We sell servo drives to builders of packaging, handling and small assembly machines, and make motors on our own winding, machining and assembly lines.
We need a small synchronous servo motor with holding brake and resolver, for direct mounting and for our gear units.

1. Volume is 20,000 a year. It is a middle-priced product, so cost matters, but tooling can be spread over that volume.
2. It gives 1.3 N m continuously up to 3,000 rpm, and 5.2 N m peak. Our inverter supplies 400 V and at most 6 A peak.
3. It runs without a fan in air from -20 to 40 °C. The winding stays within class F (155 °C), and a Pt1000 reports its temperature.
4. Mounting: centring spigot 60 j6, 2.5 mm high; four M5 bolts on a 75 mm circle; plain shaft end 11 k6 x 23 mm with an M4 centre hole.
5. The shaft end carries 400 N across at its middle and 130 N inwards. Bearing rating life is at least 20,000 h at 3,000 rpm.
6. Without power the brake holds at least 2 N m, cold or hot, with that thrust applied. It releases on 24 V DC ±10 %, at no more than 0.5 A.
7. The resolver has two poles and takes 7 V at 7 kHz. Its zero matches the motor's, so that motors can be exchanged without adjustment.
8. Connections are M23: eight ways for power and brake, twelve for signals. The installer can turn each outlet to the rear, side or front by hand.
9. Protection is IP65, including water or gear oil at the shaft.
10. Motors stand side by side at 85 mm pitch. With the outlets rearwards, overall length is at most 250 mm and height 140 mm. Mass is at most 3.3 kg.
11. Connectors, resolver and brake can be replaced without cutting or soldering a lead.

## Design

## What the shaft and winding must bear

Lengths count rearwards from the flange face, in mm.

- **Power:** 1.3 N m x 314 rad/s = 408 W.
- **Bearings:** the 400 N acts 11.5 ahead of the flange. With bearing centres at 20.5 and 140, the front one takes 400 x 151.5 / 119.5 = 507 N and the rear one 107 N.
- **Brake:** with friction of 0.4 at a mean radius of 18 mm, 2 N m needs 2 / (0.4 x 0.018) = 280 N of pull.
- **Heat:** there is no fan, so the losses leave through the body and its flange.

## Where everything goes along the shaft

From the front: seal, fixed bearing, brake, stator, floating bearing, resolver, cover. The connectors stand above the resolver, where their plugs can be reached from the open rear.

| Choice | Taken | Alternative, and why it loses |
|---|---|---|
| Brake's place | Beside the fixed front bearing | Behind the floating bearing, about 125 mm away, aluminium outgrows steel by 125 x 11e-6 x 80 K = 0.11 mm. The whole gap is 0.15. |
| Brake type | Permanent magnet, armature on a flat spring | Spring-applied: its friction disc rides loose on a spline, so the held shaft has play. |
| Stator iron | One-piece sheets, needle-wound | Nine loose teeth need no 2 mm needle lane and gain about a quarter more copper. They add nine joints, and the heat balance closes without them. |
| Body | Sawn extrusion between two cast shields | A cast pot 109 deep with 1° of draft varies by 1.9 mm a side, all to be bored out. |

## Getting 1.3 N m out of a 64 mm stator

Nine tooth coils face six poles. This keeps the end turns inside 9 mm walls at each end of the 40 mm stack. Each coil has 218 turns of 0.3 wire, 0.35 over its enamel. They fill 218 x 0.096 / 35.5 = 59 % of a coil side. Three coils in series make a phase.

The torque constant is estimated at 1.35 N m/A, so standstill needs 0.96 A. Peak is estimated at 5.4 N m at 5.1 A, as the iron saturates.

At 3,000 rpm drag raises the current to 1.06 A. The current density is then 1.06 / 0.071 = 15 A/mm², too much for a coil in still air. The stator is therefore shrunk into the housing and potted. At 3,000 rpm the losses are about 87 W in copper and 25 W elsewhere. With an estimated 0.55 K/W to air, the housing reaches 40 + 112 x 0.55 = 102 °C. With 0.3 K/W from coil to housing, the winding reaches 102 + 87 x 0.3 = 128 °C.

The rotor carries two rows of six magnets. Nine teeth and six poles cog every 20°, so the rows are offset by 10°. At 3,000 rpm each 4.4 g magnet pulls outwards with only 6 N. Glue and a glass band hold it, leaving 0.5 of air.

## The torque path and the bearings

| Link | Demand | What it gives |
|---|---|---|
| Core's key tabs | 5.2 N m at 7.7 mm = 675 N | 45 MPa on a flank 0.37 high and 40 long |
| Shaft end, 10.6 at its relief | 4.6 N m bending, 5.2 N m torsion | 55 MPa combined; a notch factor of 3 makes it 165, under C45's fatigue strength of about 250 |
| Front bearing, 6004 | 507 N across, 130 N along | P = 0.56 x 507 + 2 x 130 = 544 N; with C = 9.4 kN, about 29,000 h |

There is no reducer. The seal's track is 19 across and the bearing's seat 20, so the bearing passes the track without touching it. The rear 6001 floats under a 40 N wave washer, which pushes against the inward thrust and so adds nothing to the front bearing's load.

## Setting the brake gap

The brake's 2.5 pilot clamps the front bearing's outer ring, while its flange stays 0.2 clear of the shield. A gauged shim behind the inner ring sets the 0.15 gap. An aluminium spacer passes through the brake without carrying its flux. Under full inward thrust, bearing end play opens the gap to an estimated 0.26.

## Pieces, materials and processes at 20,000 a year

| Piece | Material | Process |
|---|---|---|
| Front shield | A356 | Gravity die-cast, as its side walls are about 9.5 thick; turned, drilled, painted |
| Housing | 6063-T6 | Extruded, sawn, bored, painted; the tie-screw holes come with the section |
| Rear shield | A380 | Die-cast with one slide for the connector openings; machined, painted |
| Cover | A380 | Die-cast to size, painted |
| Stator and rotor sheets, 80 each | M400-50A, 0.5 | Stamped, bonded into packs |
| Insulators, 2 | PPS-GF40 | Injection-moulded, drawn straight off the stack face |
| Shaft | C45 | Turned, milled, seal track hardened, seats ground |
| Balance plates, 2 | Brass C260 | Stamped, bore reamed |
| Brake and resolver spacers | 6061-T6; stainless 303 | Turned |
| Cover gasket | FKM | Die-cut |
| Rating label | PET | Die-cut |
| Wiring board | FR4, four layers | Etched |

Magnets, brake, resolver, bearings, seal, inner plugs, M23 connectors, braided sleeve and warning sign are bought.

Four M4 x 130 tie screws clamp the body from the rear, so the flange face stays clear. The housing outgrows them on warming by 80 K. This adds at most 11e-6 x 80 x 210,000 = 185 MPa in the shank, and so 185 x 12.6 / 8.8 = 265 in the thinner thread. Class 10.9 yields at 940, which leaves 675 for tightening, but the aluminium under the heads and in the threads may bear less. The tightening torque has to be worked out. The thinnest housing wall is 1.1, between a tie hole and the rear register, and narrows to 0.7 at the register's lead-in.

## Keeping water and oil out

Each spigot has a 1.5 O-ring squeezed to 1.15, or 23 %. The cover gasket is 2 thick and closed to 1.5 on collars. The shaft seal runs at 3.0 m/s with its sprung lip outwards. The seals are FKM because the joints reach about 100 °C.

## Leads that unplug

A ring-shaped board on 18 terminal pins links the coils. Its three headers reach through windows in the rear shield. The brake has its own plug, which mates as the housing slides on; a dowel guides the housing first. The brake's leads lie in a groove behind the stator. Each M23 elbow is a finished harness with latching plugs inside. Power, brake and earth leads go through one elbow, resolver and Pt1000 leads through the other.

## Assembly and service

1. Wind the stator, solder its board, shrink it into the housing and pot it.
2. Press plates and packs onto the shaft, glue and band the magnets, balance. Add brake hub, spacer, shim, rear bearing and resolver rotor.
3. Fit bearing and brake field to the front shield and press in the rotor. Add circlip and seal.
4. Slide on the housing, then the rear shield, and tighten the tie screws.
5. Fit the resolver stator and connectors, and latch the plugs.
6. With the brake released and direct current from U to V, turn the resolver stator to its null and clamp it. Close the cover.

Service runs in reverse. Brake replacement also means pressing the rotor out of the front bearing.

## Check against the brief

| Need | Verdict |
|---|---|
| 1. Volume, middle price | Processes suit 20,000 a year; not costed |
| 2. 1.3 and 5.2 N m, 6 A | To be tested; estimated 5.4 N m at 5.1 A |
| 3. Class F, Pt1000 | Sensor fitted; 128 °C is an estimate, to be tested. It leaves out neighbours at 85 pitch, 11 mm away; such a row has to be worked out and tested too |
| 4. Mounting | Met: spigot 60 j6 x 2.5, four 5.5 holes on 75, shaft end 11 k6 x 23 with M4 |
| 5. Shaft loads, 20,000 h | Met by rating, about 29,000 h; grease life in the hot motor to be tested |
| 6. Brake | Coil current 7 / 24 = 0.29 A; at 26.4 V and -20 °C it is 0.29 x 1.1 / 0.84 = 0.38 A, met. Holding is estimated at 2.2 N m hot under thrust, and release rests on the coil's fill; both to be tested. Release at -20 °C and 26.4 V isn't secured, so this need is missed |
| 7. Resolver | Met: two poles, 7 V at 7 kHz; each is trimmed to its null |
| 8. M23, turnable | Range met: each turns from 8° inwards to 208° outwards. Turning the power elbow by hand with its leads sleeved is to be tested |
| 9. IP65 | To be tested |
| 10. Size and mass | Met: 73.8 wide of 85, 223 long of 250, 123 high of 140, 2.9 kg of 3.3 |
| 11. Replacement | Every lead to these parts unplugs or unscrews. The elbows hide their bases' screws, so drawing an elbow out of its locking ring is to be tested |

Weak spots, all of them still open:

- At -20 °C and 26.4 V together, the brake may close lightly again until its coil warms. A current limiter in the brake's lead must keep the coil below that point, and drop so little voltage that a hot coil still releases at 21.6 V. Its limit, its circuit and its place have to be worked out.
- The housing runs hot enough to burn a hand. A triangle of 25 a side on its top warns of the hot surface, and the manual must tell the machine builder to guard it wherever it can be touched. You have yet to say whether your customers can do so.
- The front shield's solid walls cost metal; coring them could allow pressure die-casting.
- The dowel's 3.4 way in the housing is close to the extrusion's scatter, so the first lot must be gauged.
- The terminal pins strain their PPS posts, and the balance plates have at most a 3 mm press length. Both need trials.
- Leads cross the power swivel unclamped. A braided sleeve, glued into the elbow, keeps the 400 V and earth leads from chafing on its metal. It ends 0.8 above the rim of the pad's passage, where they may still rub; this and turning the elbow by hand have to be tested.

The model that follows still lacks the brake's current limiter. The motor can't be released until that is in it, and limiter and sleeve are proven.

design.py (build123d, millimetres) builds the pieces and their assembly, and ends with product, the parts list, where each made piece names the folder of its shop programs. Its other words: bodies: what moves as one, the first standing still; joins: how the copies of a body hold; joints: a tree, each at 0 in the pose drawn; holds_by: the pair that keeps a setting, or hand, or load; flexible: thin and springy; cables: drawn only; order: each copy with the way it comes from, and how far; show: about six seconds of the product at work; in_place: wound, tied or threaded where it sits; yearly: how many are made in a year; spec: the ratings, loads, sizes and flows of such a product; drives: what moves each axis. Part 1 of 3:

FILE: design.py
"""Synchronous servo motor, frame 50: 1.3 N m, 3000 rpm, 400 V, with holding brake, resolver and Pt1000."""
import math

from build123d import *


# Pieces on the shaft's line are built along Z, which points rearwards from the flange face; Y is up.

# Body
HALF = 36.5  # half of the square section; also the shaft's height
ARM, CAST_ARM = 24, 24.5  # half width of a side between the stepped corners: housing, castings
ROOT_R, EDGE_R = 2, 1
FRONT_L, HOUSING_L, REAR_L, COVER_L = 33, 109, 32, 5
REAR_AT = FRONT_L + HOUSING_L
SIDE_STEP = 0.4  # the rear shield's sides stand proud behind its parting line
DRAFT, CORE_DRAFT = 1, 2  # degrees on the castings' outsides and insides
STOCK, PAD_STOCK, GRAVITY_STOCK = 0.5, 0.8, 1  # on cast faces that are machined

# Flange to IEC 60072: spigot 60 j6, four M5 bolts on a 75 circle
FLANGE_T, FLANGE_CLIP = 8, 6.5
PILOT_D, PILOT_H = 60, 2.5
BOLT_CIRCLE, BOLT_HOLE, RELIEF_R = 75, 5.5, 5.3  # each relief takes an ISO 7089 M5 washer
RECESS_D, HUB_D, HUB_AT, HUB_RIB_W, HUB_RIB_AT = 54, 41, 2.5, 3, 4
RECESS_DEPTH = 7.5

# Housing
GROOVES, GROOVE_W, GROOVE_DEPTH = (9, 14.5, 20), 4, 0.8
FRONT_BORE, MIDDLE_BORE, SEAT_BORE, REAR_BORE = 62, 63, 64, 65  # front register, brake's room, stator's seat, rear register
SPIGOT_L, SPIGOT_PLAY, SPIGOT_BORE = 6, 0.04, 57
CORD, RING_GROOVE_W, RING_GROOVE_DEPTH, RING_LAND = 1.5, 2.15, 1.15, 2.2  # O-ring and its groove
TIE_X, TIE_Y, TIE_L, TIE_SEAT = 30.7, 18.5, 130, 11  # M4 tie screws
TIE_HOLE, TIE_COUNTERBORE, TIE_THREAD, TIE_DRILLED = 4.5, 7.5, 11.5, 14
TIES = [(a * TIE_X, b * TIE_Y) for a, b in ((1, 1), (-1, 1), (-1, -1), (1, -1))]
CORNERS = [(a * TIE_Y, b * TIE_X) for a, b in ((1, 1), (-1, 1), (-1, -1), (1, -1))]  # lightening cores
DOWEL_AT, DOWEL_L, DOWEL_SUNK, DOWEL_DRILLED, DOWEL_WAY = (-TIE_Y, -TIE_X), 20, 8, 9.5, 3.4  # clocks the housing before the brake's plug meets its socket
COVER_SCREWS = [(a * 18.5, b * 30.4) for a, b in ((1, 1), (-1, 1), (-1, -1), (1, -1))]
M3_THREAD, M3_DRILLED, M3_HOLE = 6.2, 7.2, 3.4

# Bearings to ISO 15, seal to DIN 3760, circlip to DIN 471
TRACK_D, SEAL_D, SEAL_W, SEAL_AT = 19, 35, 7, HUB_AT + 0.5  # the sprung lip faces outwards, against water and gear oil
FRONT_BEARING, FRONT_BEARING_AT = (20, 42, 12), 14.5  # 6004, fixed
REAR_BEARING, REAR_BEARING_AT = (12, 28, 8), REAR_AT - SPIGOT_L  # 6001, floating
FRONT_BEARING_END = FRONT_BEARING_AT + FRONT_BEARING[2]
REAR_BEARING_END = REAR_BEARING_AT + REAR_BEARING[2]
SHAFT_CLIP_T, SHAFT_CLIP_GROOVE, SHAFT_CLIP_SLOT = 1.2, 19, 1.3
WAVE_OD, WAVE_ID, WAVE_T, WAVE_H, WAVE_GAP = REAR_BEARING[1] + 0.04, 23, 0.3, 1.4, 20  # 3.4 high when free, 20 N/mm; gap in degrees
REAR_SEAT_FLOOR = REAR_BEARING_END + WAVE_H - REAR_AT
SEAL_STOP_D, FRONT_STOP_D, REAR_STOP_D = 31, 37, 21  # bores of the shoulders; the rear one passes over the resolver's rotor

# Brake, beside the fixed bearing
BRAKE_PILOT_L, CLAMP_GAP = 2.5, 0.2  # the pilot clamps the bearing's outer ring, so the brake's flange stays clear of the shield
BRAKE_AT = FRONT_BEARING_END + BRAKE_PILOT_L
BRAKE_SEAT = BRAKE_AT - CLAMP_GAP
BRAKE_D, BRAKE_L, BRAKE_BORE = 44, 23, 27
BRAKE_FLANGE_D, BRAKE_FLANGE_T, BRAKE_SCREW_R = 56, 3.3, 25
BRAKE_MAGNET_T, INNER_POLE_D, OUTER_POLE_BORE = 3, 33, 40
SHUNT_GAP = 0.25  # between the poles, behind the magnet: the coil drives the magnet's flux across it to release the armature
ARMATURE_T, LEAF_T = 3, 0.5
BRAKE_GAP = 0.15
SHIM_T = 0.3  # picked by gauge before the rotor is pressed in: one behind the inner ring sets the gap, one in front fills the room to the circlip
SHAFT_CLIP_AT = FRONT_BEARING_AT - SHIM_T - SHAFT_CLIP_T
ARMATURE_AT = BRAKE_AT + BRAKE_L + BRAKE_GAP
RIVET_R, RIVET_D, RIVET_HEAD = 17.5, 2, 3.2  # three in the armature, three in the hub
BRAKE_HUB_AT = ARMATURE_AT + ARMATURE_T + LEAF_T
BRAKE_SPACER_D, BRAKE_SPACER_BORE, BRAKE_SPACER_L = 24, 20.1, BRAKE_HUB_AT - FRONT_BEARING_END - SHIM_T
KEY_W, KEY_L, KEY_DEPTH, KEY_AT = 6, 14, 3.5, 64  # DIN 6885 A
THREE = (90, 210, 330)  # angles of the brake's and the resolver's screws

# Stator: nine teeth
STACK_AT, SHEET, SHEETS = 79, 0.5, 80
STACK_L = SHEET * SHEETS
STACK_END = STACK_AT + STACK_L
STATOR_D, STATOR_BORE = SEAT_BORE + 0.08, 31.6  # shrink fit
SEAT_END = STACK_END - 2  # a lead-in runs from here to the stack's end
TEETH, FIRST_SLOT = 9, 10
PITCH = 360 / TEETH
FIRST_TOOTH = FIRST_SLOT + PITCH / 2
TOOTH_W, SHOE_AT, YOKE_AT, TIP_AT, MOUTH, SLOT_CORNER = 6, 17.5, 27.1, 16.7, 2.6, 0.3
CHANNEL_W, CHANNEL_AT = 3.2, 30.2  # grooves in the stack's back, for the brake leads, the pin and the insulators' tabs
PIN_D, PIN_L, PIN_CORE, PIN_HOLE, PIN_AT = 3, 6, 2.8, 2.98, SEAT_END + 0.5  # fitted first: the stack's groove finds it before the seat grips
END_PLATE, FENCE_U, FENCE_H, WALL_U, WALL_W, WALL_H = 2, (16.3, 17.5), 5.5, (27.2, 28.6), 6.4, 9  # insulator; u runs out along a tooth
POST_W, POST_H, TAB_T, TAB_L, TAB_ANGLES, MOULD_DRAFT = 2.2, 5, 1, 3, (70, 110, 190, 350), 0.5
GATE_W, GATE_T, GATE_AT = 2.4, 1.2, CHANNEL_AT - 0.6  # on a flat of the insulator's rim, so that the gate's vestige passes the housing's pin
TERMINAL_U, TERMINAL_OFF, TERMINAL_D, TERMINAL_GRIP, TERMINAL_L, TERMINAL_AT = 28.3, 5, 0.8, 0.01, 9, 2.5  # a pin for each coil end
PAPER_T, PAPER_L = 0.2, STACK_L + 2 * END_PLATE  # lines the whole slot
WIRE_D, NEEDLE_GAP, WRAP_D, WRAP_L = 0.35, 2, 1.5, 1.5  # wire over its enamel
COIL_FROM, COIL_TO, COIL_WINDOW = 17.7, YOKE_AT - PAPER_T, TOOTH_W + 2 * PAPER_T  # 35.5 mm2 a side, which 218 turns fill to 60 %
BOARD_D, BOARD_BORE, BOARD_T, SMALL_HOLE, LARGE_HOLE = 62, 33, 1.6, 1, 1.3
BOARD_AT = STACK_END + WALL_H
BOARD_TOP = BOARD_AT + BOARD_T
SENSOR_ANGLE, SENSOR_R, SENSOR_D, SENSOR_L = FIRST_SLOT + 6 * PITCH, 23.3, NEEDLE_GAP - 0.1, 15
BRAKE_ANGLE, BRAKE_PAD_U, PAD_OFF = FIRST_TOOTH + 7 * PITCH, 29.6, 0.95  # where the brake's leads run and meet the board
POTTING_FROM, POTTING_TO = STACK_AT - WALL_H - 3, BOARD_TOP + 2.4

# Keyed plugs inside, each as (ways, pitch, length, width, pin diameter, side of its key)
PHASE_PLUG, BRAKE_PLUG, SENSOR_PLUG = (3, 4.2, 12.6, 3.8, 1, 1), (2, 2, 4, 3, 0.7, 1), (2, 2, 4, 3, 0.7, -1)
HEADERS = {PHASE_PLUG: (25.3, 0), BRAKE_PLUG: (24.7, BRAKE_ANGLE), SENSOR_PLUG: (24.7, SENSOR_ANGLE - PITCH / 2)}  # radius and angle on the board
HEADER_H, SHROUD, PLUG_PLAY, PLUG_L, PLUG_IN, WINDOW_PLAY = 28, 0.7, 0.1, 12, 6, 0.4  # the headers reach through the rear shield's web
PLUG_AT = BOARD_TOP + HEADER_H - PLUG_IN
BRAKE_LEAD_AT, BLOCK_L, NOSE_U, NOSE_PLAY, FUNNEL = 14, 6, 27, 0.4, 0.8  # the brake's own plug, which mates as the housing goes on
NOSE_AT = BRAKE_AT + BRAKE_LEAD_AT + BLOCK_L / 2

# Rotor: six poles in two rows
POLES, CORE_AF, CORE_BORE, ROW_OFFSET = 6, 24, 16, 10
MAGNET_W, MAGNET_T, MAGNET_R, MAGNET_L = 12.4, 3, 10.5, STACK_L / 2
FIRST_POLE = 180 / POLES
MAGNET_PLACES = [(STACK_AT + row * MAGNET_L, FIRST_POLE + (0.5 - row) * ROW_OFFSET + k * 360 / POLES) for row in (0, 1) for k in range(POLES)]
RIB_R, TAB_W, TAB_AT, INDEX_R = 0.6, 2.9, 7.2, 0.8
BAND_D, PLATE_D, PLATE_BORE, PLATE_T = 30.6, 29, 15.98, 3

# Shaft: end 11 k6 x 23 to IEC 60072, centre hole M4 to DIN 332 D
END_D, END_L, CENTRE_THREAD, CENTRE_DRILLED, CENTRE_D = 11.01, 23, 10, 14, 6
JOURNAL_D, TAIL_JOURNAL_D = FRONT_BEARING[0] + 0.01, REAR_BEARING[0] + 0.01  # k6
SHOULDER_D, SHOULDER_L = 16.4, 0.8
TRACK_END = SEAL_AT + SEAL_W + 0.3  # the seal's track is thinner than the bearing's seat, so the ring passes clear of it
COLLAR_D, COLLAR_AT, COLLAR_END = 24, 73, STACK_AT - PLATE_T
CORE_SEAT_D, CORE_SEAT_END, NECK_D = CORE_BORE + 0.03, STACK_END + PLATE_T + 2, 14
SLOT_W, SLOT_FLOOR = 3, 7.1  # keyway for the laminations' tabs
UNDERCUT_W, SHORT_UNDERCUT_W, UNDERCUT = 1.3, 0.9, 0.2  # reliefs at the ground shoulders

# Resolver, size 15
RESOLVER_D, RESOLVER_ROTOR_D, RESOLVER_BORE, RESOLVER_L, RESOLVER_AT = 36.83, 20, 9.52, 16, 153
RESOLVER_END = RESOLVER_AT + RESOLVER_L
RESOLVER_SEAT_D, RESOLVER_STOP_D, RESOLVER_HUB_D, CLAMP_R = 36.86, 34, 42, 21.6
TAIL_D, TAIL_AT, SHAFT_END = RESOLVER_BORE - 0.04, RESOLVER_AT - 1, RESOLVER_END + 1
GRIP_D, GRIP_L, GRIP_AT = 8.5, 10, RESOLVER_AT + 3  # groove of the tolerance ring
TAIL_KEY_W, TAIL_KEY_FLOOR = 2, 3.7  # keyway for the resolver's rotor, in line with the magnets' one
TRIM_NOTCH_W, TRIM_ANGLE, RESOLVER_RECESS = 3, 60, 1.5  # notches for the pin spanner that trims the stator
RESOLVER_PLUG, RESOLVER_PLUG_AT, RESOLVER_PLUG_L, RESOLVER_PLUG_Z = (6, 1.5, 9.5, 2.8, 0.5, 1), 12, 9, RESOLVER_END + 2.4  # it goes in radially
RESOLVER_PLUG_ANGLE = 175  # the header clears the nearest clamp washer with the stator trimmed 5 degrees either way
SPACER_D, SPACER_BORE, SPACER_L = 15, 12.1, RESOLVER_AT - REAR_BEARING_END
WASHER_D, WASHER_T, LOCK_WASHER_T = 9, 0.8, 0.8
CLAMP_FACE = RESOLVER_END - 0.15 - REAR_AT  # under the resolver's end, so that the washers bear on it and heel on the bosses

# Rear shield and cover
PARTING = 6.5
WEB_T, ROOM_R, SIDE_BAY_W, TOP_BAY_W, BAY_AT = 3.5, 29.5, 25, 28, 33
EARTH_AT, EARTH_TOP, LUG_T, LUG_TURN = (0, -27), 18, 0.75, 15
PAD_W, PAD_L, PAD_AT, PAD_UNDER, PAD_TOP = 60, 27, 18, 33.5, 43.5
SOCKET_D, SOCKET_DEPTH, PASSAGE_D, PASSAGE_X, PASSAGE_FROM, PASSAGE_AT = 19, 5, 14, 15, 20, 17  # the inner plugs pass through
GASKET_T, GASKET_SEATED = 1, 0.8  # under the connectors
COVER_GASKET_T, COVER_GASKET_SEATED, GASKET_STOP_D = 2, 1.5, 5.6  # thick enough to follow the cast cover between its screws
COVER_AT = REAR_AT + REAR_L + COVER_GASKET_SEATED
COVER_HALF, COVER_WALL, LIP_H = 36, 2.5, 3.2
COVER_SEAT = 1.8  # of the screws' heads, behind the joint face
STRIPE_W, STRIPE_H = 16, 0.7
LABEL_L, LABEL_W, LABEL_T, LABEL_R, LABEL_AT = 51, 35, 0.2, 2, 63
SIGN_R, SIGN_AT = 14.4, 112  # warning triangle of 25 a side, behind the label

# M23 x 1 angled connectors, built upright with the barrel along -X
CONNECTOR_PITCH, BASE_W, BASE_T, BASE_SCREWS, BASE_H = 32, 26, 2.5, 20, 11.5
ELBOW_AT, UPRIGHT_D, BARREL_D, BARREL_Z, BARREL_FLAT = 13.5, 25, 27, 28.5, 12.3
BARREL_L, MOUTH_AT, MOUTH_END, MOUTH_D, HOOD_AT = 20.5, 25, 38, 23, 15.5
CAP_D, CAP_T, EAR_SPAN, EAR_W, EAR_TURN, EAR_HOLE = 26.5, 1.6, 31.5, 16, 132, 1.2
LID_TOP, LID_SCREW_AT, LID_SCREW_L = 41.2, 12, 8
LID_SEAM = [(-BARREL_L, 33), (5, 33), (6.5, 34.5), (10.5, 34.5), (14, 39), (HOOD_AT + 1, 39)]
SWIVEL_D, SWIVEL_BORE, SWIVEL_AT, SWIVEL_PLAY = 19, 16.5, 3.5, 0.1
SLEEVE_D, SLEEVE_AT, SLEEVE_GRIP, LOCK_WIRE, LOCK_AT = 21, 8, 0.04, 0.8, 6  # friction sleeve and locking ring
SWIVEL_RANGE = [-8, 208]
BRAID_D, BRAID_T, BRAID_AT, BRAID_GRIP_AT, BRAID_END = 15.7, 0.4, -5, 10, 17  # sleeve in the power swivel: clear of the base, wider where it is glued into the elbow
POWER_LEAD, BRAKE_LEAD, SIGNAL_LEAD, BUNDLE = 1.4, 1, 0.8, 0.75  # in the pad's passage the leads lie closer than their contacts
INSERT_D, INSERT_AT, INSERT_L, COLLAR_H = 19.5, 12, 14, 1.5
CONTACT_AT, CRIMP_L, CONTACT_L, EARTH_AHEAD = 16, 8, 18, 2.5  # each crimp lies 4 deep in a chamber of its own; earth makes first
CODING_W, CODING_H, EARTH_SPRING_W = 2, 1, 2
PAD_SCREWS = [(s * CONNECTOR_PITCH / 2 + a * BASE_SCREWS / 2, PAD_AT + b * BASE_SCREWS / 2) for s in (1, -1) for a in (1, -1) for b in (1, -1)]


def polar(radius, angle):
    return radius * math.cos(math.radians(angle)), radius * math.sin(math.radians(angle))


def lean(length, angle):
    return length * math.tan(math.radians(angle))


POWER_PINS = [polar(5.5, a) for a in (0, 300, 240, 180)]  # earth, U, W, V, 2 mm: 3.5 of air between them and 3.25 to the shell
BRAKE_WAYS = [polar(6.5, a) for a in (54, 78, 102, 126)]  # the first two are fitted, 1 mm: 7.8 of air to the nearest phase
SIGNAL_WAYS = [*(polar(6, 130 + 40 * k) for k in range(9)), *(polar(2.2, 90 + 120 * k) for k in range(3))]  # the first eight are fitted
UP = (Align.CENTER, Align.CENTER, Align.MIN)
TURNED_OVER = Rot(0, 180, 0)


def half_section(*points, radius=0):
    """A half section of (radius, z) points, to be revolved about Z."""
    with BuildSketch(Plane.XZ) as sketch:
        Polygon(*points, align=None)
        if radius:
            fillet(sketch.vertices(), radius)
    return sketch.sketch


def ring_section(bore, outside, start, end):
    return half_section((bore / 2, start), (outside / 2, start), (outside / 2, end), (bore / 2, end))


def body_outline(half, arm, z=0, relief=0, step=0):
    """The square with stepped corners; with a relief, these are hollowed round the flange bolts. The sides stand out by step."""
    with BuildSketch(Plane.XY.offset(z)) as outline:
        Rectangle(2 * (half + step), 2 * (arm + step))
        Rectangle(2 * arm, 2 * half)
        if relief:
            with PolarLocations(BOLT_CIRCLE / 2, 4, 45):
                Circle(relief, mode=Mode.SUBTRACT)
        fillet([v for v in outline.vertices() if max(abs(v.X), abs(v.Y)) < half - EDGE_R], 2 * ROOT_R if relief else ROOT_R)
        fillet([v for v in outline.vertices() if max(abs(v.X), abs(v.Y)) > half - EDGE_R], EDGE_R)
    return outline.sketch


def tapped_hole(size, core, thread, drilled):
    """A blind tapped or reamed hole with its countersink, running from z = 0 towards -Z."""
    with BuildPart(mode=Mode.PRIVATE) as hole:
        r, c = size / 2, core / 2
        revolve(half_section((0, 1), (r + 0.2, 1), (r + 0.2, 0), (r, -0.2), (r, -thread), (c, -thread), (c, -drilled), (0, -drilled - lean(c, 20))), Axis.Z)
    return hole.part


def round_pin(*points):
    """A pin or core from its (radius, z) points."""
    with BuildPart(mode=Mode.PRIVATE) as pin:
        revolve(half_section((0, points[0][1]), *points, (0, points[-1][1])), Axis.Z)
    return pin.part


def header_place(plug):
    """Where that plug's header stands: its X runs round the shaft, and its Y points to it."""
    radius, angle = HEADERS[plug]
    return Rot(0, 0, angle) * Pos(radius, 0) * Rot(0, 0, 90)


def plug_ways(plug):
    ways, pitch = plug[:2]
    return [((k - (ways - 1) / 2) * pitch, 0) for k in range(ways)]


def spigot_points(bore):
    """A spigot's outside as (radius, distance from the joint face): O-ring groove, and a lead-in at the tip."""
    r, floor = (bore - SPIGOT_PLAY) / 2, bore / 2 - RING_GROOVE_DEPTH
    end = RING_LAND + RING_GROOVE_W
    return [(r, 0), (r, RING_LAND), (floor, RING_LAND), (floor, end), (r, end), (r, SPIGOT_L - 0.5), (r - 0.5, SPIGOT_L)]


# ---------------------------------------------------------------- shields, housing, cover

def front_casting():
    """The front shield as cast, parted behind the flange. Its walls of 8 to 10 take a gravity die in place of a pressure die"""
    stock = GRAVITY_STOCK
    joint, tip, hub_end, web = FRONT_L + stock, FRONT_L + SPIGOT_L + stock, BRAKE_SEAT + stock, 19
    with BuildPart() as casting:
        with BuildSketch(Plane.XY.offset(FLANGE_T)) as flange:
            Rectangle(2 * HALF, 2 * HALF)
            chamfer(flange.vertices(), FLANGE_CLIP)
            fillet(flange.vertices(), 1.5)
        extrude(amount=-FLANGE_T - stock, taper=CORE_DRAFT)
        draw = lean(tip - FLANGE_T, DRAFT)
        loft([body_outline(HALF, CAST_ARM, FLANGE_T, RELIEF_R), body_outline(HALF - draw, CAST_ARM - draw, tip, RELIEF_R + draw)], ruled=True)
        revolve(half_section((0, 0), (PILOT_D / 2 + stock + 0.2, 0), (PILOT_D / 2 + stock, -PILOT_H - stock), (0, -PILOT_H - stock)), Axis.Z)
        revolve(half_section((50, joint), (FRONT_BORE / 2 + stock + 0.3, joint), (FRONT_BORE / 2 + stock - 0.1, tip + 2), (50, tip + 2), radius=1.5), Axis.Z, mode=Mode.SUBTRACT)
        # Recess round the hub, with a rib towards each bolt
        outer, inner = RECESS_D / 2, HUB_D / 2
        revolve(half_section((inner - 0.3, -5), (outer + 0.1, -5), (outer - 0.5, RECESS_DEPTH), (inner + 0.4, RECESS_DEPTH), radius=1.2), Axis.Z, mode=Mode.SUBTRACT)
        revolve(ring_section(0, HUB_D + 2, -5, HUB_AT - stock), Axis.Z, mode=Mode.SUBTRACT)
        with BuildSketch(Plane.XY.offset(HUB_RIB_AT)):
            with PolarLocations((outer + inner) / 2, 4, 45):
                Rectangle(outer - inner + 1, HUB_RIB_W)
        extrude(amount=RECESS_DEPTH + 0.5 - HUB_RIB_AT, taper=-2 * CORE_DRAFT)
        # Room for the brake flange, and the hollow between hub and wall, which three bosses bridge
        revolve(half_section((0, hub_end), (27.1, hub_end), (SPIGOT_BORE / 2 - stock, tip), (0, tip)), Axis.Z, mode=Mode.SUBTRACT)
        revolve(half_section((24, web), (26.65, web), (27.12, hub_end + 1), (23.5, hub_end + 1), radius=0.9), Axis.Z, mode=Mode.SUBTRACT)
        with Locations(*[(*polar(BRAKE_SCREW_R + 0.8, a), web - 1) for a in THREE]):
            Cone(4.9, 4.3, hub_end - web + 1, align=UP)
        # Cored bore for seal and bearing
        seal, stop, seat = (d / 2 - stock for d in (SEAL_D, SEAL_STOP_D, FRONT_BEARING[1]))
        shoulder = FRONT_BEARING_AT + stock
        add(round_pin((seal, 0), (seal - 0.5, FLANGE_T - 0.5), (stop - 0.3, FLANGE_T - 0.5), (stop - 0.35, FLANGE_T), (stop, shoulder), (seat - 0.7, shoulder), (seat, hub_end + 0.5)), mode=Mode.SUBTRACT)
    return casting.part


def make_front_shield():
    pilot, seal, stop, seat = PILOT_D / 2, SEAL_D / 2, SEAL_STOP_D / 2, FRONT_BEARING[1] / 2
    tip, rim = FRONT_L + SPIGOT_L, HUB_D / 2 + 1.5
    with BuildPart() as shield:
        add(front_casting())
        # Flange face and centring spigot
        revolve(half_section((50, 0), (pilot, 0), (pilot, 0.5 - PILOT_H), (pilot - 0.5, -PILOT_H), (25, -PILOT_H), (25, -5), (50, -5)), Axis.Z, mode=Mode.SUBTRACT)
        # Hub face and seal seat
        revolve(half_section((0, 0), (rim, 0), (rim, HUB_AT), (seal + 0.7, HUB_AT), (seal, HUB_AT + 1.2), (seal, SEAL_AT + SEAL_W), (0, SEAL_AT + SEAL_W)), Axis.Z, mode=Mode.SUBTRACT)
        # Joint face and spigot
        revolve(half_section((50, FRONT_L), *[(r, FRONT_L + z) for r, z in spigot_points(FRONT_BORE)], (25, tip), (25, tip + 2), (50, tip + 2)), Axis.Z, mode=Mode.SUBTRACT)
        # Bearing seat and the face behind it
        revolve(half_section((0, SEAL_AT), (stop, SEAL_AT), (stop, FRONT_BEARING_AT - 0.5), (FRONT_STOP_D / 2, FRONT_BEARING_AT - 0.5), (FRONT_STOP_D / 2, FRONT_BEARING_AT),
                             (seat, FRONT_BEARING_AT), (seat, BRAKE_SEAT - 0.5), (seat + 0.5, BRAKE_SEAT), (SPIGOT_BORE / 2, BRAKE_SEAT), (SPIGOT_BORE / 2, tip + 1), (0, tip + 1)), Axis.Z, mode=Mode.SUBTRACT)
        with PolarLocations(BOLT_CIRCLE / 2, 4, 45):
            Cylinder(BOLT_HOLE / 2, FLANGE_T, align=UP, mode=Mode.SUBTRACT)
        with Locations(*[(x, y, FRONT_L) for x, y in TIES]):
            add(tapped_hole(4, 3.3, TIE_THREAD, TIE_DRILLED), mode=Mode.SUBTRACT)
        with Locations(*[(*polar(BRAKE_SCREW_R, a), BRAKE_SEAT) for a in THREE]):
            add(tapped_hole(3, 2.5, M3_THREAD, M3_DRILLED), mode=Mode.SUBTRACT)
        with Locations((*DOWEL_AT, FRONT_L)):  # reamed for the dowel
            add(tapped_hole(PIN_HOLE, PIN_CORE, DOWEL_SUNK, DOWEL_DRILLED), mode=Mode.SUBTRACT)
    return shield.part


def housing_profile():
    """The extruded section, before it is bored."""
    groove_r = (GROOVE_W**2 / 4 + GROOVE_DEPTH**2) / (2 * GROOVE_DEPTH)
    with BuildSketch() as profile:
        add(body_outline(HALF, ARM))
        with Locations(*[(a * (HALF + groove_r - GROOVE_DEPTH), b * y) for a in (1, -1) for b in (1, -1) for y in GROOVES]):
            Circle(groove_r, mode=Mode.SUBTRACT)
        Circle(FRONT_BORE / 2 - STOCK, mode=Mode.SUBTRACT)
        with Locations(*TIES):
            Circle(TIE_HOLE / 2, mode=Mode.SUBTRACT)
        with Locations(DOWEL_AT):
            Circle(DOWEL_WAY / 2, mode=Mode.SUBTRACT)
    return profile.sketch


def housing_bore_points():
    """Both registers and the stator's seat as (radius, z), each with its lead-in"""
    front, middle, seat, rear = (d / 2 for d in (FRONT_BORE, MIDDLE_BORE, SEAT_BORE, REAR_BORE))
    shoulder, register = STACK_AT - FRONT_L, SPIGOT_L + 1
    return [(front + 0.4, 0), (front, 1.1), (front, register), (middle, register + 0.5), (middle, shoulder), (seat, shoulder), (seat, SEAT_END - FRONT_L),
            (rear, STACK_END - FRONT_L), (rear, HOUSING_L - 1.1), (rear + 0.4, HOUSING_L)]


def make_housing():
    with BuildPart() as housing:
        extrude(housing_profile(), amount=HOUSING_L)
        revolve(half_section((0, 0), *housing_bore_points(), (0, HOUSING_L)), Axis.Z, mode=Mode.SUBTRACT)
        with Locations(Plane((0, -HALF, PIN_AT - FRONT_L), z_dir=(0, 1, 0))):
            Cylinder(PIN_HOLE / 2, PIN_L, align=UP, mode=Mode.SUBTRACT)
    return housing.part


def room_outline(z=0):
    """The resolver's room at the cover's joint: round, with a bay in each side"""
    with BuildSketch(Plane.XY.offset(z)) as room:
        Circle(ROOM_R)
        Rectangle(2 * BAY_AT, SIDE_BAY_W)
        Rectangle(TOP_BAY_W, 2 * BAY_AT)
        fillet(room.vertices(), 2)
    return room.sketch


def passage_cores(beyond=0):
    """The two stepped openings under the connectors and the lightening slot between them, drawn upwards out of the pad"""
    floor, top = PAD_TOP - SOCKET_DEPTH, PAD_TOP + 1 + beyond
    with BuildPart(mode=Mode.PRIVATE) as cores:
        for side in (1, -1):
            with Locations(Plane((side * CONNECTOR_PITCH / 2, floor, PAD_AT), z_dir=(0, 1, 0))):
                Cone(SOCKET_D / 2, SOCKET_D / 2 + lean(top - floor, 2 * CORE_DRAFT), top - floor, align=UP)
            with Locations(Plane((side * PASSAGE_X, PASSAGE_FROM, PASSAGE_AT), z_dir=(0, 1, 0))):
                Cone(PASSAGE_D / 2 - lean(floor - PASSAGE_FROM, CORE_DRAFT), PASSAGE_D / 2, floor - PASSAGE_FROM, align=UP)
        with BuildSketch(Plane.XZ.offset(-floor)):
            with Locations((0, PAD_AT)):
                SlotOverall(22, 3, rotation=90)
        extrude(amount=floor - top, taper=-2 * CORE_DRAFT)
        floors = cores.faces().filter_by(Plane.XZ).filter_by_position(Axis.Y, floor - 0.1, floor + 0.1)
        fillet([edge for face in floors for edge in face.outer_wire().edges()], 0.6)
    return cores.part


def corner_cores():
    """Lightening cores from the joint face: short under the pad, long towards the lower cover screws"""
    with BuildPart(mode=Mode.PRIVATE) as cores:
        for x, y in CORNERS:
            depth = 6 if y > 0 else 21
            with Locations((x, y)):
                add(round_pin((3, -STOCK), (3 - lean(depth, 3), depth), (2.3 - lean(depth, 3), depth + 0.7)))
    return cores.part


def rear_casting():
    """The rear shield as it leaves the die, parted at the back of its web."""
    tip, back, web, hub_top = -SPIGOT_L - STOCK, REAR_L + STOCK, PARTING - WEB_T, CLAMP_FACE + STOCK
    with BuildPart(mode=Mode.PRIVATE) as pad:
        with BuildSketch(Plane.XY.offset(PARTING)) as pad_section:
            with Locations((0, PAD_UNDER)):
                Rectangle(PAD_W, PAD_TOP + PAD_STOCK - PAD_UNDER, align=(Align.CENTER, Align.MIN))
        extrude(amount=PAD_AT + PAD_L / 2 - PARTING, taper=DRAFT)
        extrude(pad_section.sketch, amount=PAD_AT - PAD_L / 2 - PARTING, taper=2 * CORE_DRAFT)
        fillet([e for e in pad.edges().filter_by(lambda e: abs(e.tangent_at().Y) > 0.9) if abs(e.center().Z - PARTING) > 1], 1.8)
    with BuildPart(mode=Mode.PRIVATE) as room:
        extrude(room_outline(back), amount=PARTING - back, taper=CORE_DRAFT)
        fillet(room.faces().sort_by(Axis.Z)[0].edges(), 0.8)
    with BuildPart() as casting:
        extrude(body_outline(HALF, CAST_ARM, PARTING, step=SIDE_STEP), amount=back - PARTING, taper=DRAFT)
        extrude(body_outline(HALF, CAST_ARM, PARTING), amount=-STOCK - PARTING, taper=CORE_DRAFT)
        add(pad.part)
        # Spigot and bearing hub
        revolve(half_section((0, 0), (REAR_BORE / 2 + STOCK, 0), (REAR_BORE / 2 + 0.3, tip), (0, tip)), Axis.Z)
        revolve(half_section((17.2, tip - 3), (30, tip - 3), (29.5, web), (17.9, web), radius=0.8), Axis.Z, mode=Mode.SUBTRACT)
        # Room for resolver and leads, with the resolver's hub and the screw bosses
        add(room.part, mode=Mode.SUBTRACT)
        add(passage_cores(), mode=Mode.SUBTRACT)
        with Locations((0, 0, PARTING)):
            Cone(RESOLVER_HUB_D / 2 + lean(hub_top - PARTING, CORE_DRAFT), RESOLVER_HUB_D / 2, hub_top - PARTING, align=UP)
            with Locations(*[polar(CLAMP_R, a) for a in THREE]):
                Cone(3.5 + lean(hub_top - PARTING, CORE_DRAFT), 3.5, hub_top - PARTING, align=UP)
        with BuildSketch(Plane.XY.offset(PARTING)):
            with Locations(EARTH_AT):
                Rectangle(7.5, 14)
        extrude(amount=EARTH_TOP - PARTING, taper=CORE_DRAFT)
        seat, floor = REAR_BEARING[1] / 2 - 0.3, REAR_SEAT_FLOOR - STOCK
        cup, step = RESOLVER_SEAT_D / 2 - 0.3, RESOLVER_AT - REAR_AT + STOCK
        revolve(half_section((0, tip), (seat, tip), (seat - 0.5, floor), (REAR_STOP_D / 2 + 0.35, floor), (REAR_STOP_D / 2, PARTING), (RESOLVER_STOP_D / 2 - 0.4, PARTING),
                             (RESOLVER_STOP_D / 2, step), (cup - 0.6, step), (cup, hub_top), (0, hub_top)), Axis.Z, mode=Mode.SUBTRACT)
        fillet([e for e in casting.edges().filter_by(GeomType.CIRCLE) if abs(e.radius - RESOLVER_STOP_D / 2 + 0.4) < 0.01 and abs(e.arc_center.Z - PARTING) < 0.01], 0.8)
        # A window for each header
        with BuildSketch(Plane.XY.offset(PARTING)):
            for plug in HEADERS:
                with Locations(header_place(plug)):
                    RectangleRounded(*(size + 2 * (PLUG_PLAY + SHROUD + WINDOW_PLAY) for size in plug[2:4]), 1.3)
        extrude(amount=-WEB_T - 1, taper=-1.5 * CORE_DRAFT, mode=Mode.SUBTRACT)
        # Cored screw holes
        with Locations(*TIES):
            add(round_pin((2.05, -1), (1.6, PARTING), (2, TIE_SEAT + STOCK), (2.75, TIE_SEAT + STOCK), (3.5, back)), mode=Mode.SUBTRACT)
        with Locations(*COVER_SCREWS):
            add(round_pin((1.5, back), (1.25, REAR_L), (0.9, REAR_L - M3_DRILLED)), mode=Mode.SUBTRACT)
        add(corner_cores(), mode=Mode.SUBTRACT)
    return casting.part


def make_rear_shield():
    seat, floor = REAR_BEARING[1] / 2, REAR_SEAT_FLOOR
    cup, step, hub_top = RESOLVER_SEAT_D / 2, RESOLVER_AT - REAR_AT, CLAMP_FACE
    with BuildPart() as shield:
        add(rear_casting())
        # Joint face, spigot and bearing seat
        revolve(half_section((46, 0), *[(r, -z) for r, z in spigot_points(REAR_BORE)], (seat + 0.5, -SPIGOT_L), (seat, 0.5 - SPIGOT_L), (seat, floor), (0, floor), (0, -8), (46, -8)), Axis.Z, mode=Mode.SUBTRACT)
        # Cover's joint face and resolver seat
        revolve(ring_section(0, 92, REAR_L, REAR_L + 2), Axis.Z, mode=Mode.SUBTRACT)
        revolve(half_section((0, step), (cup, step), (cup, hub_top - 0.3), (cup + 0.3, hub_top), (27, hub_top), (27, hub_top + 2), (0, hub_top + 2)), Axis.Z, mode=Mode.SUBTRACT)
        with Locations((0, PAD_TOP + 1, PAD_AT)):
            Box(PAD_W + 2, 2, PAD_L + 2, mode=Mode.SUBTRACT)
        with Locations(*TIES):
            Cylinder(TIE_HOLE / 2, REAR_L, align=UP, mode=Mode.SUBTRACT)
            with Locations((0, 0, TIE_SEAT)):
                Cylinder(TIE_COUNTERBORE / 2, REAR_L, align=UP, mode=Mode.SUBTRACT)
        with Locations(*[(x, y, REAR_L) for x, y in COVER_SCREWS], *[(*polar(CLAMP_R, a), hub_top) for a in THREE], (*EARTH_AT, EARTH_TOP),
                       *[Plane((x, PAD_TOP, z), z_dir=(0, 1, 0)).location for x, z in PAD_SCREWS]):
            add(tapped_hole(3, 2.5, M3_THREAD, M3_DRILLED), mode=Mode.SUBTRACT)
    return shield.part


def make_cover():
    with BuildPart() as cover:
        extrude(body_outline(COVER_HALF, ARM), amount=COVER_L, taper=2.5)
        with BuildSketch(Plane.XY.offset(COVER_L)):
            Rectangle(2 * (COVER_HALF - lean(COVER_L, 2.5)), STRIPE_W)
        extrude(amount=STRIPE_H, taper=10)
        # Lip that centres it in the shield, and its hollow
        lip = ROOM_R - 0.3
        revolve(half_section((0, 0), (lip, 0), (lip - 0.15, 0.6 - LIP_H), (lip - 0.7, -LIP_H), (0, -LIP_H)), Axis.Z)
        revolve(half_section((0, -LIP_H), (lip - 1.8, -LIP_H), (lip - 2.2, COVER_L - COVER_WALL - 0.8), (lip - 3, COVER_L - COVER_WALL), (0, COVER_L - COVER_WALL)), Axis.Z, mode=Mode.SUBTRACT)
        # Screw holes, each with a collar that stops the gasket's squeeze at a quarter
        with Locations(*COVER_SCREWS):
            add(round_pin((GASKET_STOP_D / 2 - 0.08, -COVER_GASKET_SEATED), (GASKET_STOP_D / 2, 0)))
            add(round_pin((M3_HOLE / 2, -COVER_GASKET_SEATED), (M3_HOLE / 2 - 0.05, 0), (M3_HOLE / 2 + 0.2, COVER_SEAT)), mode=Mode.SUBTRACT)
            with Locations((0, 0, COVER_SEAT)):
                Cone(3.1, 3.4, COVER_L - COVER_SEAT, align=UP, mode=Mode.SUBTRACT)
    return cover.part


def make_cover_gasket():
    with BuildPart() as gasket:
        with BuildSketch():
            add(body_outline(COVER_HALF, ARM))
            Circle(ROOM_R, mode=Mode.SUBTRACT)
            with Locations(*COVER_SCREWS):
                Circle(GASKET_STOP_D / 2, mode=Mode.SUBTRACT)
        extrude(amount=COVER_GASKET_T)
    return gasket.part


def make_rating_label():
    with BuildPart() as label:
        with BuildSketch():
            RectangleRounded(LABEL_L, LABEL_W, LABEL_R)
        extrude(amount=LABEL_T)
    return label.part


def make_warning_sign():
    with BuildPart() as sign:
        with BuildSketch() as outline:
            RegularPolygon(SIGN_R, 3)
            fillet(outline.vertices(), LABEL_R)
        extrude(amount=LABEL_T)
    return sign.part


# ---------------------------------------------------------------- stator

def slot_points(inset=0):
    """The corners of a slot that lies along +X, set in from the iron by inset."""
    half = math.radians(PITCH / 2)
    flank, yoke = TOOTH_W / 2 + inset, YOKE_AT - inset
    side = [(u * math.cos(half) + flank * math.sin(half), flank * math.cos(half) - u * math.sin(half)) for u in (SHOE_AT + 0.6 * inset, yoke)]
    lower = [(TIP_AT + inset, -MOUTH / 2 + 0.2 * inset), *side]
    return [*lower, (yoke / math.cos(half), 0), *[(x, -y) for x, y in reversed(lower)]]


def iron_slot_points():
    """A slot with its mouth, which runs out into the bore."""
    return [(STATOR_BORE / 2 - 1, -MOUTH / 2), *slot_points(), (STATOR_BORE / 2 - 1, MOUTH / 2)]


def slot_outlines():
    """All nine slots."""
    with BuildSketch() as slot:
        Polygon(*iron_slot_points(), align=None)
        fillet(slot.vertices(), SLOT_CORNER)
    with BuildSketch() as slots:
        with PolarLocations(0, TEETH, FIRST_SLOT):
            add(slot.sketch)
    return slots.sketch


def make_stator_lamination():
    with BuildPart() as lamination:
        with BuildSketch():
            Circle(STATOR_D / 2)
            Circle(STATOR_BORE / 2, mode=Mode.SUBTRACT)
            add(slot_outlines(), mode=Mode.SUBTRACT)
            with PolarLocations(CHANNEL_AT + 2, TEETH, FIRST_TOOTH):
                RectangleRounded(4, CHANNEL_W, SLOT_CORNER, mode=Mode.SUBTRACT)
        extrude(amount=SHEET)
    return lamination.part


def make_slot_paper():
    with BuildPart() as paper:
        with BuildSketch() as section:
            Polygon(*slot_points(), *reversed(slot_points(PAPER_T)), align=None)
            fillet([v for v in section.vertices() if any(math.dist((v.X, v.Y), fold) < 0.01 for fold in slot_points()[1:-1])], SLOT_CORNER)
        extrude(amount=PAPER_L)
    return paper.part


def on_teeth(u, *across):
    """Places on each tooth, u out along it and so far across it."""
    return [Rot(0, 0, FIRST_TOOTH + k * PITCH) * Pos(u, v) for k in range(TEETH) for v in across or (0,)]


TERMINALS = on_teeth(TERMINAL_U, TERMINAL_OFF, -TERMINAL_OFF)


def make_insulator():
    """The same at both ends of the stack; the paper passes through its slots."""
    with BuildPart() as insulator:
        with BuildSketch():
            Circle(CHANNEL_AT)
            Circle(STATOR_BORE / 2 + 0.2, mode=Mode.SUBTRACT)
            add(slot_outlines(), mode=Mode.SUBTRACT)
            with Locations(*[Rot(0, 0, a) * Pos(CHANNEL_AT + 0.1, 0) for a in TAB_ANGLES]):
                RectangleRounded(2 * TAB_T, CHANNEL_W - 0.1, SLOT_CORNER)
            with Locations((0, -GATE_AT)):
                Rectangle(CHANNEL_AT, CHANNEL_AT, align=(Align.CENTER, Align.MAX), mode=Mode.SUBTRACT)
        extrude(amount=END_PLATE)
        # Tabs that centre it in the stack's grooves
        with BuildSketch():
            with Locations(*[Rot(0, 0, a) * Pos(CHANNEL_AT + 0.1 + TAB_T / 2, 0) for a in TAB_ANGLES]):
                RectangleRounded(TAB_T, CHANNEL_W - 0.1, SLOT_CORNER)
        extrude(amount=-TAB_L, taper=2 * MOULD_DRAFT)
        # On each tooth a fence inside the coil and a wall outside it, which carries the board
        for (inside, outside), width, height in ((FENCE_U, TOOTH_W - 0.4, FENCE_H), (WALL_U, WALL_W, WALL_H)):
            with BuildSketch(Plane.XY.offset(END_PLATE)):
                with Locations(*on_teeth((inside + outside) / 2)):
                    Rectangle(outside - inside, width)
            extrude(amount=height - END_PLATE, taper=MOULD_DRAFT)
        # Posts for the terminal pins
        with BuildSketch(Plane.XY.offset(END_PLATE)):
            with Locations(*TERMINALS):
                Rectangle(POST_W, POST_W)
        extrude(amount=POST_H - END_PLATE, taper=MOULD_DRAFT)
        with Locations(*[Pos(0, 0, TERMINAL_AT) * place for place in TERMINALS]):
            Cylinder((TERMINAL_D - TERMINAL_GRIP) / 2, POST_H, align=UP, mode=Mode.SUBTRACT)
    return insulator.part


def make_terminal_pin():
    with BuildPart() as pin:
        Cylinder(TERMINAL_D / 2, TERMINAL_L, align=UP)
        chamfer(pin.edges().filter_by(GeomType.CIRCLE), 0.15)
    return pin.part


def make_coil():
    """218 turns round the tooth along +X, drawn as one body, with each end wrapped round its terminal pin"""
    wrap_at = STACK_L / 2 + POST_H + 1
    with BuildPart() as coil:
        for at in (COIL_FROM, COIL_TO):
            build = lean(at, PITCH / 2) - NEEDLE_GAP / 2 / math.cos(math.radians(PITCH / 2)) - COIL_WINDOW / 2
            with BuildSketch(Plane.YZ.offset(at)):
                RectangleRounded(COIL_WINDOW + 2 * build, PAPER_L + 2 * build, build + 1)
        loft(ruled=True)
        Box(2 * YOKE_AT, COIL_WINDOW, PAPER_L, mode=Mode.SUBTRACT)
        with Locations((TERMINAL_U, TERMINAL_OFF, wrap_at), (TERMINAL_U, -TERMINAL_OFF, wrap_at)):
            Box(TERMINAL_U - COIL_TO + 0.5, WIRE_D, WIRE_D, align=(Align.MAX, Align.CENTER, Align.CENTER))
            Cylinder(WRAP_D / 2, WRAP_L)
            Cylinder(TERMINAL_D / 2 + 0.02, WRAP_L, mode=Mode.SUBTRACT)
    return coil.part


BRAKE_PADS = [Rot(0, 0, BRAKE_ANGLE) * Pos(BRAKE_PAD_U, side * PAD_OFF) for side in (-1, 1)]
SENSOR_PADS = [Rot(0, 0, SENSOR_ANGLE) * Pos(SENSOR_R + side * PAD_OFF, 0) for side in (-1, 1)]


def header_pads(plug):
    return [header_place(plug) * Pos(way) for way in plug_ways(plug)]


def make_wiring_board():
    with BuildPart() as board:
        with BuildSketch():
            Circle(BOARD_D / 2)
            Circle(BOARD_BORE / 2, mode=Mode.SUBTRACT)
            with Locations(*TERMINALS, *BRAKE_PADS, *SENSOR_PADS, *header_pads(BRAKE_PLUG), *header_pads(SENSOR_PLUG)):
                Circle(SMALL_HOLE / 2, mode=Mode.SUBTRACT)
            with Locations(*header_pads(PHASE_PLUG)):
                Circle(LARGE_HOLE / 2, mode=Mode.SUBTRACT)
        extrude(amount=BOARD_T)
    return board.part


def make_temperature_sensor():
    with BuildPart() as sensor:
        Cylinder(SENSOR_D / 2, SENSOR_L, align=UP)
        fillet(sensor.edges().sort_by(Axis.Z)[0], 0.6)
    return sensor.part


# Where the pieces that the resin encloses lie
PAPER_PLACES = [Pos(0, 0, STACK_AT - END_PLATE) * Rot(0, 0, FIRST_SLOT + k * PITCH) for k in range(TEETH)]
INSULATOR_PLACES = [Pos(0, 0, STACK_AT) * TURNED_OVER, Pos(0, 0, STACK_END)]
TERMINAL_PLACES = [Pos(0, 0, STACK_END + TERMINAL_AT) * place for place in TERMINALS]
COIL_PLACES = [Pos(0, 0, STACK_AT + STACK_L / 2) * place for place in on_teeth(0)]
SENSOR_PLACE = Pos(*polar(SENSOR_R, SENSOR_ANGLE), STACK_END - SENSOR_L)
SOCKET_PLACE = Rot(0, 0, BRAKE_ANGLE) * Pos(NOSE_U, 0, STACK_AT - WALL_H) * Rot(0, 0, 90) * TURNED_OVER


def point(place, z):
    return place.position.X, place.position.Y, z


def brake_link(side):
    """The corners of a lead from the socket to the board. It is laid into the stack's open groove before the housing goes on."""
    pad, groove = BRAKE_PADS[side > 0], Rot(0, 0, BRAKE_ANGLE) * Pos(CHANNEL_AT + 0.65, side * PAD_OFF)
    front = STACK_AT - WALL_H
    return [point(pad, front), point(pad, front + 1.5), point(groove, front + 6), point(groove, BOARD_AT - 6), point(pad, BOARD_AT - 1.5), point(pad, BOARD_AT)]


def sensor_link(side):
    """The corners of a lead from the Pt1000 to the board."""
    pad, end = SENSOR_PADS[side > 0], Pos(polar(SENSOR_R + 0.5 * side, SENSOR_ANGLE))
    return [point(end, STACK_END), point(end, STACK_END + 2), point(pad, BOARD_AT - 2), point(pad, BOARD_AT)]


def make_potting():
    """Resin, cast under vacuum in the housing round a mandrel. It fills the slots, and leads the end turns' heat to the housing."""
    with BuildPart() as resin:
        revolve(ring_section(STATOR_BORE, MIDDLE_BORE, POTTING_FROM, STACK_AT), Axis.Z)
        revolve(ring_section(STATOR_BORE, REAR_BORE, STACK_END, POTTING_TO), Axis.Z)
        with BuildSketch(Plane.XY.offset(STACK_AT)):
            add(slot_outlines())
            Circle(STATOR_BORE / 2, mode=Mode.SUBTRACT)
        extrude(amount=STACK_L)
        for piece, places in ((make_insulator(), INSULATOR_PLACES), (make_slot_paper(), PAPER_PLACES), (make_coil(), COIL_PLACES), (make_temperature_sensor(), [SENSOR_PLACE]),
                              (make_brake_socket(), [SOCKET_PLACE])):
            with Locations(*places):
                add(piece, mode=Mode.SUBTRACT)
        with Locations(*[place * Pos(0, -GATE_AT) for place in INSULATOR_PLACES]):  # the room that each gate's vestige takes
            Box(GATE_W, CHANNEL_AT - GATE_AT, GATE_T, align=(Align.CENTER, Align.MAX, Align.MIN), mode=Mode.SUBTRACT)
        with Locations(*TERMINAL_PLACES):
            Cylinder(SMALL_HOLE / 2, TERMINAL_L, align=UP, mode=Mode.SUBTRACT)
        revolve(ring_section(BOARD_BORE, BOARD_D, BOARD_AT, BOARD_TOP), Axis.Z, mode=Mode.SUBTRACT)
        for plug in HEADERS:
            with Locations(Pos(0, 0, BOARD_TOP) * header_place(plug)):
                add(header(plug), mode=Mode.SUBTRACT)
        for d, corners in ((BRAKE_LEAD, brake_link(-1)), (BRAKE_LEAD, brake_link(1)), (SIGNAL_LEAD, sensor_link(-1)), (SIGNAL_LEAD, sensor_link(1))):
            for corner in corners:
                with BuildSketch(Plane(corner)):
                    Circle(d / 2 + 0.03)
            loft(ruled=True, mode=Mode.SUBTRACT)
    return resin.part


# ---------------------------------------------------------------- bought plugs and headers inside

LATCH_W, LATCH_AT, BARB = 1.6, 4.9, 0.4
TONGUE_W, TONGUE_T, SLIT_W = 3, 0.5, 0.4

def plug_outline(plug, grow=0, z=0):
    """A plug's section, grown all round. One corner is cut off as its key."""
    length, width, _, side = plug[2:]
    with BuildSketch(Plane.XY.offset(z)) as outline:
        Rectangle(length + 2 * grow, width + 2 * grow)
        chamfer(outline.vertices().sort_by_distance((side * length, width, 0))[0], 0.8 + 0.6 * grow)
    return outline.sketch


def shroud(plug, height, play=PLUG_PLAY):
    """A header's body from z = 0, hollow at its top for the plug, with the pins in it."""
    length, width, pin, _ = plug[2:]
    with BuildPart(mode=Mode.PRIVATE) as body:
        with BuildSketch():
            RectangleRounded(length + 2 * (play + SHROUD), width + 2 * (play + SHROUD), SHROUD)
        extrude(amount=height)
        extrude(plug_outline(plug, play, height - PLUG_IN), amount=PLUG_IN, mode=Mode.SUBTRACT)
        loft([plug_outline(plug, play, height - 0.3), plug_outline(plug, play + 0.3, height)], mode=Mode.SUBTRACT)
        with Locations(*[(x, y, height - PLUG_IN) for x, y in plug_ways(plug)]):
            Cylinder(pin / 2, PLUG_IN - 2, align=UP)
    return body.part


def latched_shroud(plug, height):
    """With a thin tongue between two slits, and near its tip a window for the plug's barb."""
    wall = -plug[3] / 2 - PLUG_PLAY - SHROUD / 2
    with BuildPart(mode=Mode.PRIVATE) as body:
        add(shroud(plug, height))
        with Locations(*[(side * (TONGUE_W + SLIT_W) / 2, wall, height - PLUG_IN) for side in (1, -1)]):
            Box(SLIT_W, SHROUD + 0.2, PLUG_IN, align=UP, mode=Mode.SUBTRACT)
        with Locations((0, wall - TONGUE_T, height - PLUG_IN)):
            Box(TONGUE_W + SLIT_W, SHROUD, PLUG_IN, align=UP, mode=Mode.SUBTRACT)
        with Locations((0, wall, height - PLUG_IN + LATCH_AT - 1.3)):
            Box(LATCH_W + 0.2, SHROUD + 0.2, 1.4, align=UP, mode=Mode.SUBTRACT)
    return body.part


def header(plug):
    """A tall board header with its solder tails."""
    with BuildPart(mode=Mode.PRIVATE) as body:
        add(latched_shroud(plug, HEADER_H))
        with Locations(*[(x, y, -BOARD_T - 0.8) for x, y in plug_ways(plug)]):
            Cylinder(plug[4] / 2, BOARD_T + 0.8, align=UP)
    return body.part


def plug_body(plug, length):
    """From its nose at z = 0; the crimped sockets inside are left out"""
    with BuildPart(mode=Mode.PRIVATE) as body:
        extrude(plug_outline(plug), amount=length)
        chamfer(body.faces().sort_by(Axis.Z)[0].edges(), 0.3)
        with Locations(*plug_ways(plug)):
            Cylinder(plug[4] / 2, PLUG_IN - 1.5, align=UP, mode=Mode.SUBTRACT)
    return body.part


def latching_plug(plug, length=PLUG_L):
    side = -plug[3] / 2
    with BuildPart() as body:
        add(plug_body(plug, length))
        with BuildSketch(Plane.YZ):
            Polygon((side, LATCH_AT - 1.2), (side, LATCH_AT), (side - PLUG_PLAY - BARB, LATCH_AT - 0.1), align=None)
        extrude(amount=LATCH_W / 2, both=True)
    return body.part


def make_phase_header():
    return header(PHASE_PLUG)


def make_brake_header():
    return header(BRAKE_PLUG)


def make_sensor_header():
    return header(SENSOR_PLUG)


def make_phase_plug():
    return latching_plug(PHASE_PLUG)


def make_brake_plug():
    return latching_plug(BRAKE_PLUG)


def make_sensor_plug():
    return latching_plug(SENSOR_PLUG)


def make_resolver_plug():
    return latching_plug(RESOLVER_PLUG, RESOLVER_PLUG_L)


def make_brake_socket():
    """Pegged into two posts of the front insulator. Its pins float, and its funnel takes up 1.1 of offset."""
    height, peg = STACK_AT - WALL_H - NOSE_AT - 0.5, WALL_H - TERMINAL_AT
    with BuildPart() as socket:
        add(shroud(BRAKE_PLUG, height, NOSE_PLAY))
        with BuildSketch(Plane.XY.offset(height - 2)):
            RectangleRounded(*(size + 2 * (NOSE_PLAY + FUNNEL + 0.4) for size in BRAKE_PLUG[2:4]), SHROUD)
        extrude(amount=2)
        loft([plug_outline(BRAKE_PLUG, NOSE_PLAY, height - 2), plug_outline(BRAKE_PLUG, NOSE_PLAY + FUNNEL, height)], mode=Mode.SUBTRACT)
        with Locations((0, NOSE_U - TERMINAL_U)):
            Box(2 * TERMINAL_OFF + POST_W, 4, 1.5, align=UP)
            with Locations((TERMINAL_OFF, 0, -peg), (-TERMINAL_OFF, 0, -peg)):
                Cylinder(TERMINAL_D / 2, peg, align=UP)
    return socket.part


# ---------------------------------------------------------------- rotor

def shaft_points():
    """The shaft's outside as (radius, z), from the drive end."""
    end, shoulder, track, journal, collar, seat, neck, rear, tail = (d / 2 for d in (END_D, SHOULDER_D, TRACK_D, JOURNAL_D, COLLAR_D, CORE_SEAT_D, NECK_D, TAIL_JOURNAL_D, TAIL_D))
    return [(end - 0.5, -END_L), (end, 0.5 - END_L), (end, 0), (shoulder, 0), (shoulder, SHOULDER_L), (track, SEAL_AT), (track, TRACK_END), (journal, TRACK_END + 1), (journal, COLLAR_AT),
            (collar - 0.3, COLLAR_AT), (collar, COLLAR_AT + 0.3), (collar, COLLAR_END - 0.3), (collar - 0.3, COLLAR_END),
            (seat, COLLAR_END), (seat, CORE_SEAT_END - 1.5), (seat - 0.4, CORE_SEAT_END), (neck, CORE_SEAT_END), (neck, REAR_BEARING_AT),
            (rear, REAR_BEARING_AT), (rear, TAIL_AT - 1), (rear - 0.4, TAIL_AT), (tail, TAIL_AT), (tail, SHAFT_END - 1), (tail - 0.5, SHAFT_END)]


# Floor diameter, start and end of each groove: reliefs, the circlip's and the tolerance ring's
SHAFT_GROOVES = [(END_D - 2 * UNDERCUT, -UNDERCUT_W, 0), (SHAFT_CLIP_GROOVE, SHAFT_CLIP_AT, SHAFT_CLIP_AT + SHAFT_CLIP_SLOT),
                 (FRONT_BEARING[0] - 2 * UNDERCUT, COLLAR_AT - UNDERCUT_W, COLLAR_AT), (CORE_BORE - 2 * UNDERCUT, COLLAR_END, COLLAR_END + SHORT_UNDERCUT_W),
                 (REAR_BEARING[0] - 2 * UNDERCUT, REAR_BEARING_AT, REAR_BEARING_AT + UNDERCUT_W), (GRIP_D, GRIP_AT, GRIP_AT + GRIP_L)]
TAIL_CENTRE_D = 3


def make_shaft():
    with BuildPart() as shaft:
        revolve(half_section((0, -END_L), *shaft_points(), (0, SHAFT_END)), Axis.Z)
        for floor, start, end in SHAFT_GROOVES:
            revolve(ring_section(floor, COLLAR_D + 1, start, end), Axis.Z, mode=Mode.SUBTRACT)
        # Centre holes; the one at the drive end is tapped
        with Locations(Pos(0, 0, -END_L) * Rot(180, 0, 0)):
            add(tapped_hole(4, 3.3, CENTRE_THREAD, CENTRE_DRILLED), mode=Mode.SUBTRACT)
        revolve(half_section((0, -END_L), (CENTRE_D / 2, -END_L), (0, lean(CENTRE_D / 2, 60) - END_L)), Axis.Z, mode=Mode.SUBTRACT)
        revolve(half_section((0, SHAFT_END), (TAIL_CENTRE_D / 2, SHAFT_END), (0, SHAFT_END - lean(TAIL_CENTRE_D / 2, 60))), Axis.Z, mode=Mode.SUBTRACT)
        # Keyways for the brake hub, the laminations and the resolver's rotor
        with BuildSketch(Plane.XZ.offset(KEY_DEPTH - FRONT_BEARING[0] / 2)):
            with Locations((0, KEY_AT)):
                SlotOverall(KEY_L, KEY_W, rotation=90)
        extrude(amount=-KEY_W, mode=Mode.SUBTRACT)
        with BuildSketch(Plane.XZ.offset(-SLOT_FLOOR)):
            SlotCenterPoint((0, (STACK_AT + CORE_SEAT_END + SLOT_W) / 2), (0, STACK_AT), SLOT_W)
        extrude(amount=-SLOT_W, mode=Mode.SUBTRACT)
        with BuildSketch(Plane.XZ.offset(-TAIL_KEY_FLOOR)):
            SlotCenterPoint((0, SHAFT_END), (0, RESOLVER_AT + TAIL_KEY_W), TAIL_KEY_W)
        extrude(amount=-TAIL_KEY_W, mode=Mode.SUBTRACT)
    return shaft.part


def core_outline():
    """Six flats with a rib at each corner, half the rows' offset away from the key tab"""
    with BuildSketch() as outline:
        RegularPolygon(CORE_AF / 2, POLES, major_radius=False, rotation=ROW_OFFSET / 2)
        with PolarLocations(CORE_AF / 2 / math.cos(math.pi / POLES), POLES, ROW_OFFSET / 2):
            Circle(RIB_R)
    return outline.sketch


def core_bore_outline():
    """With the key tab, and a notch to one side that shows which way up a pack lies"""
    with BuildSketch() as bore:
        Circle(CORE_BORE / 2)
        with Locations(polar(CORE_BORE / 2, ROW_OFFSET / 2)):
            Circle(INDEX_R)
        with Locations((0, TAB_AT + 1)):
            RectangleRounded(TAB_W, 2, 0.3, mode=Mode.SUBTRACT)
    return bore.sketch


def make_rotor_lamination():
    with BuildPart() as lamination:
        with BuildSketch():
            add(core_outline())
            add(core_bore_outline(), mode=Mode.SUBTRACT)
        extrude(amount=SHEET)
    return lamination.part


def magnet_outline():
    """A loaf, thin at its edges, on the flat that faces +X"""
    with BuildSketch() as loaf:
        with Locations((CORE_AF / 2, 0)):
            Rectangle(MAGNET_T + 1, MAGNET_W, align=(Align.MIN, Align.CENTER))
        with Locations((CORE_AF / 2 + MAGNET_T - MAGNET_R, 0)):
            Circle(MAGNET_R, mode=Mode.INTERSECT)
    return loaf.sketch


def make_magnet():
    with BuildPart() as magnet:
        extrude(magnet_outline(), amount=MAGNET_L)
    return magnet.part
